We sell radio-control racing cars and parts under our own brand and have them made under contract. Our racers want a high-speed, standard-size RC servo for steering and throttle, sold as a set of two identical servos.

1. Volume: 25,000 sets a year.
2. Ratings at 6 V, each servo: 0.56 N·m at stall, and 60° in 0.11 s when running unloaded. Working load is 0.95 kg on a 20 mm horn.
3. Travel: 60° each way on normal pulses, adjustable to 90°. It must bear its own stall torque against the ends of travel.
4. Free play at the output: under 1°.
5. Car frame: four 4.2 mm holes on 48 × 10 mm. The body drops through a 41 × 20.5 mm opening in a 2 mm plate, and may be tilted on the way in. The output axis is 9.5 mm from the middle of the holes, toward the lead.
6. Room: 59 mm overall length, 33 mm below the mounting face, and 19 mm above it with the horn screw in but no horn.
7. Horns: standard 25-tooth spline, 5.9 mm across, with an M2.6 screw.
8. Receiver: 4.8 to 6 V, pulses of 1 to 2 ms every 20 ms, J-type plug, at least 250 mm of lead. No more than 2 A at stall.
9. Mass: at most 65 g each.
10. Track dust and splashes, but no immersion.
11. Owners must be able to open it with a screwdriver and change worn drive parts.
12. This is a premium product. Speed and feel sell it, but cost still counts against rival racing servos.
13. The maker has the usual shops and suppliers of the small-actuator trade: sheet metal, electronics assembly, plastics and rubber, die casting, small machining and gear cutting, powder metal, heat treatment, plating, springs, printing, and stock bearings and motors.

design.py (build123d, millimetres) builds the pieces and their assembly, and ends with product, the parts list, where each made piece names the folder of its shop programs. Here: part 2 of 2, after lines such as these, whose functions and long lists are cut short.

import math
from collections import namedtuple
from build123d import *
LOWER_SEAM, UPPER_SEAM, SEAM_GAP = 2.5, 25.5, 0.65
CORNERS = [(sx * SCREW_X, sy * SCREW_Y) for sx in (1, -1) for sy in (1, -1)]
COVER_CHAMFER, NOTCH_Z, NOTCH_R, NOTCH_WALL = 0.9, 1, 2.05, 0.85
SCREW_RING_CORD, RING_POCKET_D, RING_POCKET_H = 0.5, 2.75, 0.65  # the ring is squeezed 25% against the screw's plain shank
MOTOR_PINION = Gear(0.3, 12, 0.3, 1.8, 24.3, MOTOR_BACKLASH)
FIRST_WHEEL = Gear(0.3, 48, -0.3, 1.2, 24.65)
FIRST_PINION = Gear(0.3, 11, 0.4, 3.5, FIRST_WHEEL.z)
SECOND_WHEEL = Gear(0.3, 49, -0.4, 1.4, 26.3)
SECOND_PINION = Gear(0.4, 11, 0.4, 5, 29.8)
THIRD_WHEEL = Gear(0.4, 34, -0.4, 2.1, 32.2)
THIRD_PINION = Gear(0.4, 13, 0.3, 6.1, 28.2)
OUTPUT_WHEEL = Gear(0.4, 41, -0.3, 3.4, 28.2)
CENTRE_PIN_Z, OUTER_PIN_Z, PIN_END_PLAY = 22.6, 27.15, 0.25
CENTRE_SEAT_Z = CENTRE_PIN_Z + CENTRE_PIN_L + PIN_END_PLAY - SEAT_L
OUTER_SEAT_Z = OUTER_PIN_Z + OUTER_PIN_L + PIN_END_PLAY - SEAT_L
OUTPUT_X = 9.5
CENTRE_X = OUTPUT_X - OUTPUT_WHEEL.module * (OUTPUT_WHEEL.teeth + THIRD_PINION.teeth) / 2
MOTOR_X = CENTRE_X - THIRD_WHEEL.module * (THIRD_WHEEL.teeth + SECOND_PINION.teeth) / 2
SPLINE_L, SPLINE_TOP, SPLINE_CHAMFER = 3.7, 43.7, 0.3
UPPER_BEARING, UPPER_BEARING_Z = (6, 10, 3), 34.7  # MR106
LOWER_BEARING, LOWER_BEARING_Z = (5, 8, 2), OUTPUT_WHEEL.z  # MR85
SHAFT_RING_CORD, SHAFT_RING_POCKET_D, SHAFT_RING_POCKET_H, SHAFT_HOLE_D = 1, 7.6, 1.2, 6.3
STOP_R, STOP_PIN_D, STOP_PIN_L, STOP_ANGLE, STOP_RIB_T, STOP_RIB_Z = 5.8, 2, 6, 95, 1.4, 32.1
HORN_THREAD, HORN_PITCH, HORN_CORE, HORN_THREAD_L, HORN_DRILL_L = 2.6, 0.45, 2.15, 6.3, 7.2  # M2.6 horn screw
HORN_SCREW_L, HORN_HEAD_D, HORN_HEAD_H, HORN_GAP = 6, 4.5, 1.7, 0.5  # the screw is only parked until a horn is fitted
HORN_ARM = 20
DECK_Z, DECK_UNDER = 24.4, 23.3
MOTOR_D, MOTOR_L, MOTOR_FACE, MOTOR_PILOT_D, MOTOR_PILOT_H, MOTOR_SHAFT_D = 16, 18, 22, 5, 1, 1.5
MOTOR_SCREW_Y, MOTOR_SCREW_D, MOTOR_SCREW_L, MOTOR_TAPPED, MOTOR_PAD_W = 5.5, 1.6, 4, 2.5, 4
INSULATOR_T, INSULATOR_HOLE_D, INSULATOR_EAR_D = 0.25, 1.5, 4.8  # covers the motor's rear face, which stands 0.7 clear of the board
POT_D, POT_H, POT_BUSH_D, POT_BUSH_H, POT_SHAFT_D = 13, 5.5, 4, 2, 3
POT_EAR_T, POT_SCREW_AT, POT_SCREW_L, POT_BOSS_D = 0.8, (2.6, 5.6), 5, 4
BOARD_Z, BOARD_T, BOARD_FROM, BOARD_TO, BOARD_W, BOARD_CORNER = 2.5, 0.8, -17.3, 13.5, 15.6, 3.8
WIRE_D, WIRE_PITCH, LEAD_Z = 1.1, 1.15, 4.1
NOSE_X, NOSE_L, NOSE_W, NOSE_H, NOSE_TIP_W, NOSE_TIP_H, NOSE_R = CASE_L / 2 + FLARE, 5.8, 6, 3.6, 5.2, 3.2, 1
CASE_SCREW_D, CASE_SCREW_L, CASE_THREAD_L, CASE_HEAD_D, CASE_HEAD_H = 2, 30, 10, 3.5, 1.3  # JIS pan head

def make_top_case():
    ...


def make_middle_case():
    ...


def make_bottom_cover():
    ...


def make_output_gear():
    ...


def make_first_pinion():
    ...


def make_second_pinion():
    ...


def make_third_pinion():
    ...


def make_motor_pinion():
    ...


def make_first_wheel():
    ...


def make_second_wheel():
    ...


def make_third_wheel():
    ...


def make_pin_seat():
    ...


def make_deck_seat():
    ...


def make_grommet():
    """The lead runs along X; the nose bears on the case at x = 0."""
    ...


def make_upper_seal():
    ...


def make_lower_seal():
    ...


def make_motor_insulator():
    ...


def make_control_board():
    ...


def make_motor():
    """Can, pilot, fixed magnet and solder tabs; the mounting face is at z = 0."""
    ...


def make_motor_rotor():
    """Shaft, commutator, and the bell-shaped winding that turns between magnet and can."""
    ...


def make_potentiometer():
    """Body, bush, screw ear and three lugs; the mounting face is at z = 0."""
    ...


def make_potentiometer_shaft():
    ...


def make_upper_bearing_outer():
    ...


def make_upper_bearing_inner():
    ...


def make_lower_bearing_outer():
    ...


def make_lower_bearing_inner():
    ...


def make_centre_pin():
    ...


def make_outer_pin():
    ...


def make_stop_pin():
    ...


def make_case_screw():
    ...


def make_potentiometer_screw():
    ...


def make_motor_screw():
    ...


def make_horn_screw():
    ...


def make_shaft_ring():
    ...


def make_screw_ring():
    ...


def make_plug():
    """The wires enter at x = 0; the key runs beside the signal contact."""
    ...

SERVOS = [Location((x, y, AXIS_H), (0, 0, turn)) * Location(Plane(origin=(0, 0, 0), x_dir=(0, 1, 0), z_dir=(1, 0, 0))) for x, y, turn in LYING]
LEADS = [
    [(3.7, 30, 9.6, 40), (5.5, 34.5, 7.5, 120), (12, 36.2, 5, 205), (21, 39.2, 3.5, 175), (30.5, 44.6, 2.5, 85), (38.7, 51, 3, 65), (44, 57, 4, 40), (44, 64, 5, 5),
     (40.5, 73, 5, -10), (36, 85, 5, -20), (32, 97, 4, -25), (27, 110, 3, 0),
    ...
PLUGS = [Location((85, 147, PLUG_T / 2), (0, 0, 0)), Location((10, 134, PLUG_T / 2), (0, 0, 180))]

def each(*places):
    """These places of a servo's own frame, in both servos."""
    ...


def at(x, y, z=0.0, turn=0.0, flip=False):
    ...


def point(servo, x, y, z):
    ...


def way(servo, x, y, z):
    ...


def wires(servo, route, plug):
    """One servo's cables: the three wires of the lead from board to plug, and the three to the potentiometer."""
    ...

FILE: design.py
def mechanism(n):
    """Servo n's share of the product: bodies, joins, joints, gear meshes, drive and order of assembly."""
    servo = SERVOS[n - 1]
    up, down = way(servo, 0, 0, 1), way(servo, 0, 0, -1)
    one = lambda *pieces: [f"{piece}-{n}" for piece in pieces]
    several = lambda piece, count: [f"{piece}-{count * (n - 1) + k + 1}" for k in range(count)]
    put = lambda copies, side, travel: {"put": copies, "from": side, "travel": travel}
    group = lambda name, *steps: {"group": f"{name} {n}", "steps": list(steps)}
    built = lambda name: [f"@{name} {n}"]
    centre_seat, outer_seat = several("Pin seat", 2)
    top, middle = one("Top case", "Middle case")
    hinge = lambda name, x, z: {"name": f"{name} {n}", "type": "hinge", "on": "frame", "moves": f"{name} {n}", "at": point(servo, x, 0, z), "axis": up}
    mesh = lambda follows, drive, small, large, *pair: {"follows": f"{follows} {n}", "drive": f"{drive} {n}", "ratio": -large.teeth / small.teeth, "between": one(*pair)}
    return {
        "bodies": {
            f"output {n}": one("Output gear", "Stop pin", "Horn screw", "Upper bearing inner", "Lower bearing outer", "Potentiometer shaft"),
            f"third gear {n}": one("Third wheel", "Third pinion"),
            f"second gear {n}": one("Second wheel", "Second pinion"),
            f"first gear {n}": one("First wheel", "First pinion"),
            f"rotor {n}": one("Motor rotor", "Motor pinion"),
        },
        "joins": [
            *([*one(f"{stage} wheel", f"{stage} pinion"), "press"] for stage in ("First", "Second", "Third")),
            [*one("Motor pinion", "Motor rotor"), "press"],
            [*one("Stop pin", "Output gear"), "press"],
            [*one("Upper bearing outer"), top, "press"],
            [*one("Lower bearing outer", "Output gear"), "press"],
            [*one("Deck seat"), middle, "press"], [centre_seat, top, "press"], [outer_seat, top, "press"],
            [*one("Centre pin", "Deck seat"), "press"], [*one("Outer pin"), middle, "press"],
            [*one("Motor insulator", "Motor"), "glue"],  # it is self-adhesive
            [*one("Motor", "Control board"), "solder"],
        ],
        "joints": [
            {**hinge("output", OUTPUT_X, UPPER_BEARING_Z), "range": [-STOP_ANGLE, STOP_ANGLE]},
            hinge("third gear", CENTRE_X, THIRD_PINION.z + THIRD_PINION.width / 2),
            hinge("second gear", MOTOR_X, SECOND_PINION.z + SECOND_PINION.width / 2),
            hinge("first gear", CENTRE_X, FIRST_PINION.z + FIRST_PINION.width / 2),
            hinge("rotor", MOTOR_X, MOTOR_FACE),
        ],
        # Usual pulses command about 60 degrees each way, and the controller limits the widest to 90; the stops are for a horn that is forced round
        "stops": [{"joint": f"output {n}", "at": side * STOP_ANGLE, "between": [*one("Stop pin"), top]} for side in (1, -1)],
        "couples": [
            mesh("third gear", "output", THIRD_PINION, OUTPUT_WHEEL, "Third pinion", "Output gear"),
            mesh("second gear", "third gear", SECOND_PINION, THIRD_WHEEL, "Second pinion", "Third wheel"),
            mesh("first gear", "second gear", FIRST_PINION, SECOND_WHEEL, "First pinion", "Second wheel"),
            mesh("rotor", "first gear", MOTOR_PINION, FIRST_WHEEL, "Motor pinion", "First wheel"),
        ],
        # Behind lead and bridge the motor stalls at 5.2 mN m: x 174 x 0.65 gives 0.59 N m. Gear drag slows it to 15,800 rpm: 60 degrees in 0.11 s
        "drives": [{"joint": f"output {n}", "by": one("Motor", "Motor rotor"), "rated": 0.19, "peak": 0.56, "speed": 545, "brake": False}],
        "tools": [{"on": f"Output gear-{n}", "at": point(servo, OUTPUT_X + HORN_ARM, 0, SPLINE_TOP), "payload_kg": 0.95}],
        "cables": wires(servo, LEADS[n - 1], PLUGS[n - 1]),
        "order": [
            group("motor", {"put": one("Motor", "Motor rotor")}, put(one("Motor pinion"), up, 6), put(one("Motor insulator"), down, 4)),
            group("first gear", {"put": one("First wheel")}, put(one("First pinion"), up, 6)),
            group("second gear", {"put": one("Second wheel")}, put(one("Second pinion"), up, 6)),
            group("third gear", {"put": one("Third wheel")}, put(one("Third pinion"), down, 6)),
            group("output", {"put": one("Output gear")}, put(one("Stop pin"), up, 20), put(one("Lower bearing outer", "Lower bearing inner"), down, 5)),
            group("centre pin", {"put": one("Deck seat")}, put(one("Centre pin"), up, 4)),
            group("top", {"put": [top]}, put([centre_seat, outer_seat], down, 15), put(one("Shaft ring"), down, 16),
                  put(one("Upper bearing outer", "Upper bearing inner"), down, 16)),
            group("cover", {"put": one("Bottom cover")}, put(one("Lower seal"), up, 4)),  # the seal is stretched onto the land
            group("servo",
                  {"put": [middle]},
                  put(built("centre pin"), up, 10),
                  put(one("Outer pin"), up, 12),
                  put(built("motor"), down, 26),
                  put(several("Motor screw", 2), up, 12),  # with thread locker
                  put(one("Potentiometer", "Potentiometer shaft"), down, 32),  # with its blade along the case, at mid-travel
                  put(one("Potentiometer screw"), down, 22),
                  put(one("Control board"), down, 6),
                  put(one("Grommet"), down, 6),  # it is threaded on the lead before that is soldered, and goes in with the board
                  put(built("first gear"), up, 14),
                  put(built("second gear"), up, 14),
                  put(built("output"), up, 14),  # stop pin toward the lead; the slot's funnel catches the blade within 20 degrees
                  put(built("third gear"), up, 18),
                  put(one("Upper seal"), up, 20),  # stretched onto the land
                  put(built("top"), up, 20),  # the journal leads it, then the dowels, then the pins
                  put(built("cover"), down, 6),
                  put(several("Screw ring", 4), down, 4),  # each is rolled onto its screw first, and goes in with it
                  put(several("Case screw", 4), down, 33),
                  put(one("Horn screw"), up, 8)),
            put(built("servo"), [0, 0, 1], 30),
            put(one("Plug"), [0, 0, 1], 10),
        ],
    }


if __name__ == "__main__":
    top_case, middle_case, bottom_cover = make_top_case(), make_middle_case(), make_bottom_cover()
    output_gear, third_wheel, third_pinion = make_output_gear(), make_third_wheel(), make_third_pinion()
    second_wheel, second_pinion = make_second_wheel(), make_second_pinion()
    first_wheel, first_pinion, motor_pinion = make_first_wheel(), make_first_pinion(), make_motor_pinion()
    pin_seat, deck_seat = make_pin_seat(), make_deck_seat()
    centre_pin, outer_pin, stop_pin = make_centre_pin(), make_outer_pin(), make_stop_pin()
    upper_outer, upper_inner = make_upper_bearing_outer(), make_upper_bearing_inner()
    lower_outer, lower_inner = make_lower_bearing_outer(), make_lower_bearing_inner()
    motor, rotor, pot, pot_shaft = make_motor(), make_motor_rotor(), make_potentiometer(), make_potentiometer_shaft()
    board, insulator, grommet, plug = make_control_board(), make_motor_insulator(), make_grommet(), make_plug()
    case_screw, motor_screw, pot_screw, horn_screw = make_case_screw(), make_motor_screw(), make_potentiometer_screw(), make_horn_screw()
    upper_seal, lower_seal, shaft_ring, screw_ring = make_upper_seal(), make_lower_seal(), make_shaft_ring(), make_screw_ring()
    shaft_ring_z = UPPER_BEARING_Z + UPPER_BEARING[2] + SHAFT_RING_POCKET_H - SHAFT_RING_CORD / 2

    assembly = Compound(children=[
        *[p * middle_case for p in SERVOS],  # Middle case
        *[p * top_case for p in SERVOS],  # Top case
        *[p * bottom_cover for p in SERVOS],  # Bottom cover
        *[p * output_gear for p in each(at(OUTPUT_X, 0, OUTPUT_WHEEL.z))],  # Output gear
        *[p * third_wheel for p in each(at(CENTRE_X, 0, THIRD_WHEEL.z))],  # Third wheel
        *[p * third_pinion for p in each(at(CENTRE_X, 0, THIRD_PINION.z + THIRD_PINION.width, flip=True))],  # Third pinion
        *[p * second_wheel for p in each(at(MOTOR_X, 0, SECOND_WHEEL.z, turn=180))],  # Second wheel
        *[p * second_pinion for p in each(at(MOTOR_X, 0, SECOND_PINION.z, turn=180))],  # Second pinion
        *[p * first_wheel for p in each(at(CENTRE_X, 0, FIRST_WHEEL.z, turn=180))],  # First wheel
        *[p * first_pinion for p in each(at(CENTRE_X, 0, FIRST_PINION.z, turn=180))],  # First pinion
        *[p * motor_pinion for p in each(at(MOTOR_X, 0, MOTOR_PINION.z, turn=180 / MOTOR_PINION.teeth))],  # Motor pinion
        *[p * pin_seat for p in each(at(CENTRE_X, 0, CENTRE_SEAT_Z), at(MOTOR_X, 0, OUTER_SEAT_Z))],  # Pin seat
        *[p * deck_seat for p in each(at(CENTRE_X, 0, CENTRE_PIN_Z))],  # Deck seat
        *[p * centre_pin for p in each(at(CENTRE_X, 0, CENTRE_PIN_Z))],  # Centre pin
        *[p * outer_pin for p in each(at(MOTOR_X, 0, OUTER_PIN_Z))],  # Outer pin
        *[p * stop_pin for p in each(at(OUTPUT_X + STOP_R, 0, OUTPUT_WHEEL.z))],  # Stop pin
        *[p * upper_outer for p in each(at(OUTPUT_X, 0, UPPER_BEARING_Z))],  # Upper bearing outer
        *[p * upper_inner for p in each(at(OUTPUT_X, 0, UPPER_BEARING_Z))],  # Upper bearing inner
        *[p * lower_outer for p in each(at(OUTPUT_X, 0, LOWER_BEARING_Z))],  # Lower bearing outer
        *[p * lower_inner for p in each(at(OUTPUT_X, 0, LOWER_BEARING_Z))],  # Lower bearing inner
        *[p * motor for p in each(at(MOTOR_X, 0, MOTOR_FACE))],  # Motor
        *[p * rotor for p in each(at(MOTOR_X, 0, MOTOR_FACE))],  # Motor rotor
        *[p * insulator for p in each(at(MOTOR_X, 0, MOTOR_FACE - MOTOR_L - INSULATOR_T))],  # Motor insulator
        *[p * motor_screw for p in each(at(MOTOR_X, MOTOR_SCREW_Y, DECK_Z), at(MOTOR_X, -MOTOR_SCREW_Y, DECK_Z))],  # Motor screw
        *[p * pot for p in each(at(OUTPUT_X, 0, DECK_UNDER))],  # Potentiometer
        *[p * pot_shaft for p in each(at(OUTPUT_X, 0, DECK_UNDER))],  # Potentiometer shaft
        *[p * pot_screw for p in each(at(*POT_SCREW_AT, DECK_UNDER - POT_H, flip=True))],  # Potentiometer screw
        *[p * board for p in each(at(0, 0, BOARD_Z + BOARD_T, flip=True))],  # Control board
        *[p * grommet for p in each(at(NOSE_X, 0, LEAD_Z))],  # Grommet
        *[p * upper_seal for p in each(at(0, 0, UPPER_SEAM))],  # Upper seal
        *[p * lower_seal for p in each(at(0, 0, LOWER_SEAM))],  # Lower seal
        *[p * shaft_ring for p in each(at(OUTPUT_X, 0, shaft_ring_z))],  # Shaft ring
        *[p * screw_ring for p in each(*[at(x, y, NOTCH_Z + RING_POCKET_H / 2) for x, y in CORNERS])],  # Screw ring
        *[p * case_screw for p in each(*[at(x, y, NOTCH_Z, flip=True) for x, y in CORNERS])],  # Case screw
        *[p * horn_screw for p in each(at(OUTPUT_X, 0, SPLINE_TOP + HORN_GAP))],  # Horn screw
        *[p * plug for p in PLUGS],  # Plug
    ])

    both = [mechanism(1), mechanism(2)]
    listed = lambda key: [item for servo in both for item in servo[key]]
    male = lambda d, pitch, length, plain=0: [{"male": True, "d": d, "pitch": pitch, "from": [0, 0, -plain], "to": [0, 0, -length]}]
    MOTOR = "coreless DC motor 16 x 18, 6 V, 16500 rpm, 5.5 mNm and 1.6 A at stall, knurled 1.5 shaft"
    POT = "potentiometer 5k linear, 13 mm, 220 degrees, slit flatted shaft"
    CASE = {"material": "PA6-GF30", "finish": "#38383a plastic"}
    STEEL = {"material": "case-hardening steel 16MnCr5", "finish": "steel"}
    BRASS = {"material": "brass C360", "finish": "brass"}
    NITRILE = {"material": "rubber NBR", "finish": "black rubber"}
    HARD = {"material": "bearing steel 100Cr6", "finish": "steel"}

    product = {
        "name": "High-speed RC servo, standard size, pair",
        "yearly": 25000,
        "pieces": {
            "Middle case": {"folder": "middle_case", **CASE},
            "Top case": {"folder": "top_case", **CASE},
            "Bottom cover": {"folder": "bottom_cover", **CASE},
            "Output gear": {"folder": "output_gear", "material": "stainless steel 420", "finish": "stainless steel"},
            "Third wheel": {"folder": "third_wheel", "material": "alloy steel 42CrMo4", "finish": "steel"},
            "Third pinion": {"folder": "third_pinion", **STEEL},
            "Second wheel": {"folder": "second_wheel", **BRASS},
            "Second pinion": {"folder": "second_pinion", **STEEL},
            "First wheel": {"folder": "first_wheel", "material": "acetal (POM)", "finish": "white plastic"},
            "First pinion": {"folder": "first_pinion", **STEEL},
            "Motor pinion": {"folder": "motor_pinion", **BRASS},
            "Pin seat": {"folder": "pin_seat", **BRASS},
            "Deck seat": {"folder": "deck_seat", **BRASS},
            "Motor insulator": {"folder": "motor_insulator", "material": "card", "finish": "grey card"},  # electrical fibre paper
            "Grommet": {"folder": "grommet", **NITRILE},
            "Upper seal": {"folder": "upper_seal", **NITRILE},  # 50 Shore A
            "Lower seal": {"folder": "lower_seal", **NITRILE},
            "Control board": {"folder": "control_board", "material": "FR4", "finish": "green plastic"},
            "Centre pin": {"bought": "parallel pin 1.5 h6 x 13.5, hardened and ground", **HARD},
            "Outer pin": {"bought": "parallel pin 1.5 h6 x 9.5, hardened and ground", **HARD},
            "Stop pin": {"bought": "coiled spring pin ISO 8748 2 x 6", "material": "spring steel", "finish": "steel"},
            "Upper bearing outer": {"bought": "ball bearing MR106ZZ 6 x 10 x 3", **HARD, "grams": 0.7},
            "Upper bearing inner": {"bought": "ball bearing MR106ZZ 6 x 10 x 3", **HARD, "grams": 0.2},
            "Lower bearing outer": {"bought": "ball bearing MR85 5 x 8 x 2", **HARD, "grams": 0.2},
            "Lower bearing inner": {"bought": "ball bearing MR85 5 x 8 x 2", **HARD, "grams": 0.1},
            "Motor": {"bought": MOTOR, "material": "steel", "finish": "nickel", "grams": 17,
                      "threads": [{"male": False, "d": MOTOR_SCREW_D, "pitch": 0.35, "from": [0, y, 0], "to": [0, y, -MOTOR_TAPPED]} for y in (MOTOR_SCREW_Y, -MOTOR_SCREW_Y)]},
            "Motor rotor": {"bought": MOTOR, "material": "steel", "finish": "steel", "grams": 2},
            "Motor screw": {"bought": "ISO7045 M1.6x4"},
            "Potentiometer": {"bought": POT, "material": "PBT-GF30", "finish": "dark grey plastic", "grams": 1.6},
            "Potentiometer shaft": {"bought": POT, "material": "brass", "finish": "brass", "grams": 0.6},
            "Potentiometer screw": {"bought": "thread-forming pan head screw 2 x 5", "material": "steel", "finish": "zinc steel", "threads": male(CASE_SCREW_D, -0.6, POT_SCREW_L)},
            "Case screw": {"bought": "thread-forming pan head screw 2 x 30, thread 10 long", "material": "steel", "finish": "nickel",
                           "threads": male(CASE_SCREW_D, -0.6, CASE_SCREW_L, CASE_SCREW_L - CASE_THREAD_L)},
            "Horn screw": {"bought": "cross-recessed pan head screw M2.6 x 6", "material": "steel", "finish": "blackened steel", "threads": male(HORN_THREAD, HORN_PITCH, HORN_SCREW_L)},
            "Shaft ring": {"bought": "ORING 6x1", **NITRILE},
            "Screw ring": {"bought": "ORING 2x0.5", **NITRILE},
            "Plug": {"bought": "supply and signal plug, J type, keyed, 3 crimp contacts at 2.54, 6 V 3 A", "material": "PA6", "finish": "black plastic", "grams": 0.5},
        },
        "bodies": {"frame": [], **both[0]["bodies"], **both[1]["bodies"]},
        **{key: listed(key) for key in ("joins", "joints", "stops", "couples", "drives", "tools", "order")},
        # Each servo has one rail: 4.8 to 6 V, 1.6 A at stall, from the receiver through the plug and the red and black wires (0.13 mm2) to J1 on the board.
        # From it the regulator U2 makes 3.3 V (50 mA; 5 mA used) for the controller U1 and the potentiometer.
        # Pulse input: white wire, J1 to U1. Motor: bridge Q1 to Q4 (5 A each), its tabs soldered into the board at M1.
        # Potentiometer: 3.3 V (0.7 mA), wiper and ground, by three wires from RV1. There is no brake or stop button: without pulses, or with U1 in reset, the bridge is off.
        "cables": listed("cables"),
        "show": [
            {"move": {"output 1": 60, "output 2": -60}, "seconds": 0.8},
            {"move": {"output 1": -60, "output 2": 60}, "seconds": 1.2},
            {"move": {"output 1": 90, "output 2": 90}, "seconds": 1.5},
            {"move": {"output 1": -90, "output 2": -90}, "seconds": 1.7},
            {"move": {"output 1": 0, "output 2": 0}, "seconds": 0.8},
        ],
        "spec": {"grams": 110, "volts": 6, "watts": 19,  # two servos of 55 g, both stalled
                 "loads": [{"joint": f"output {n}", "newton_metres": 0.56} for n in (1, 2)]},
    }
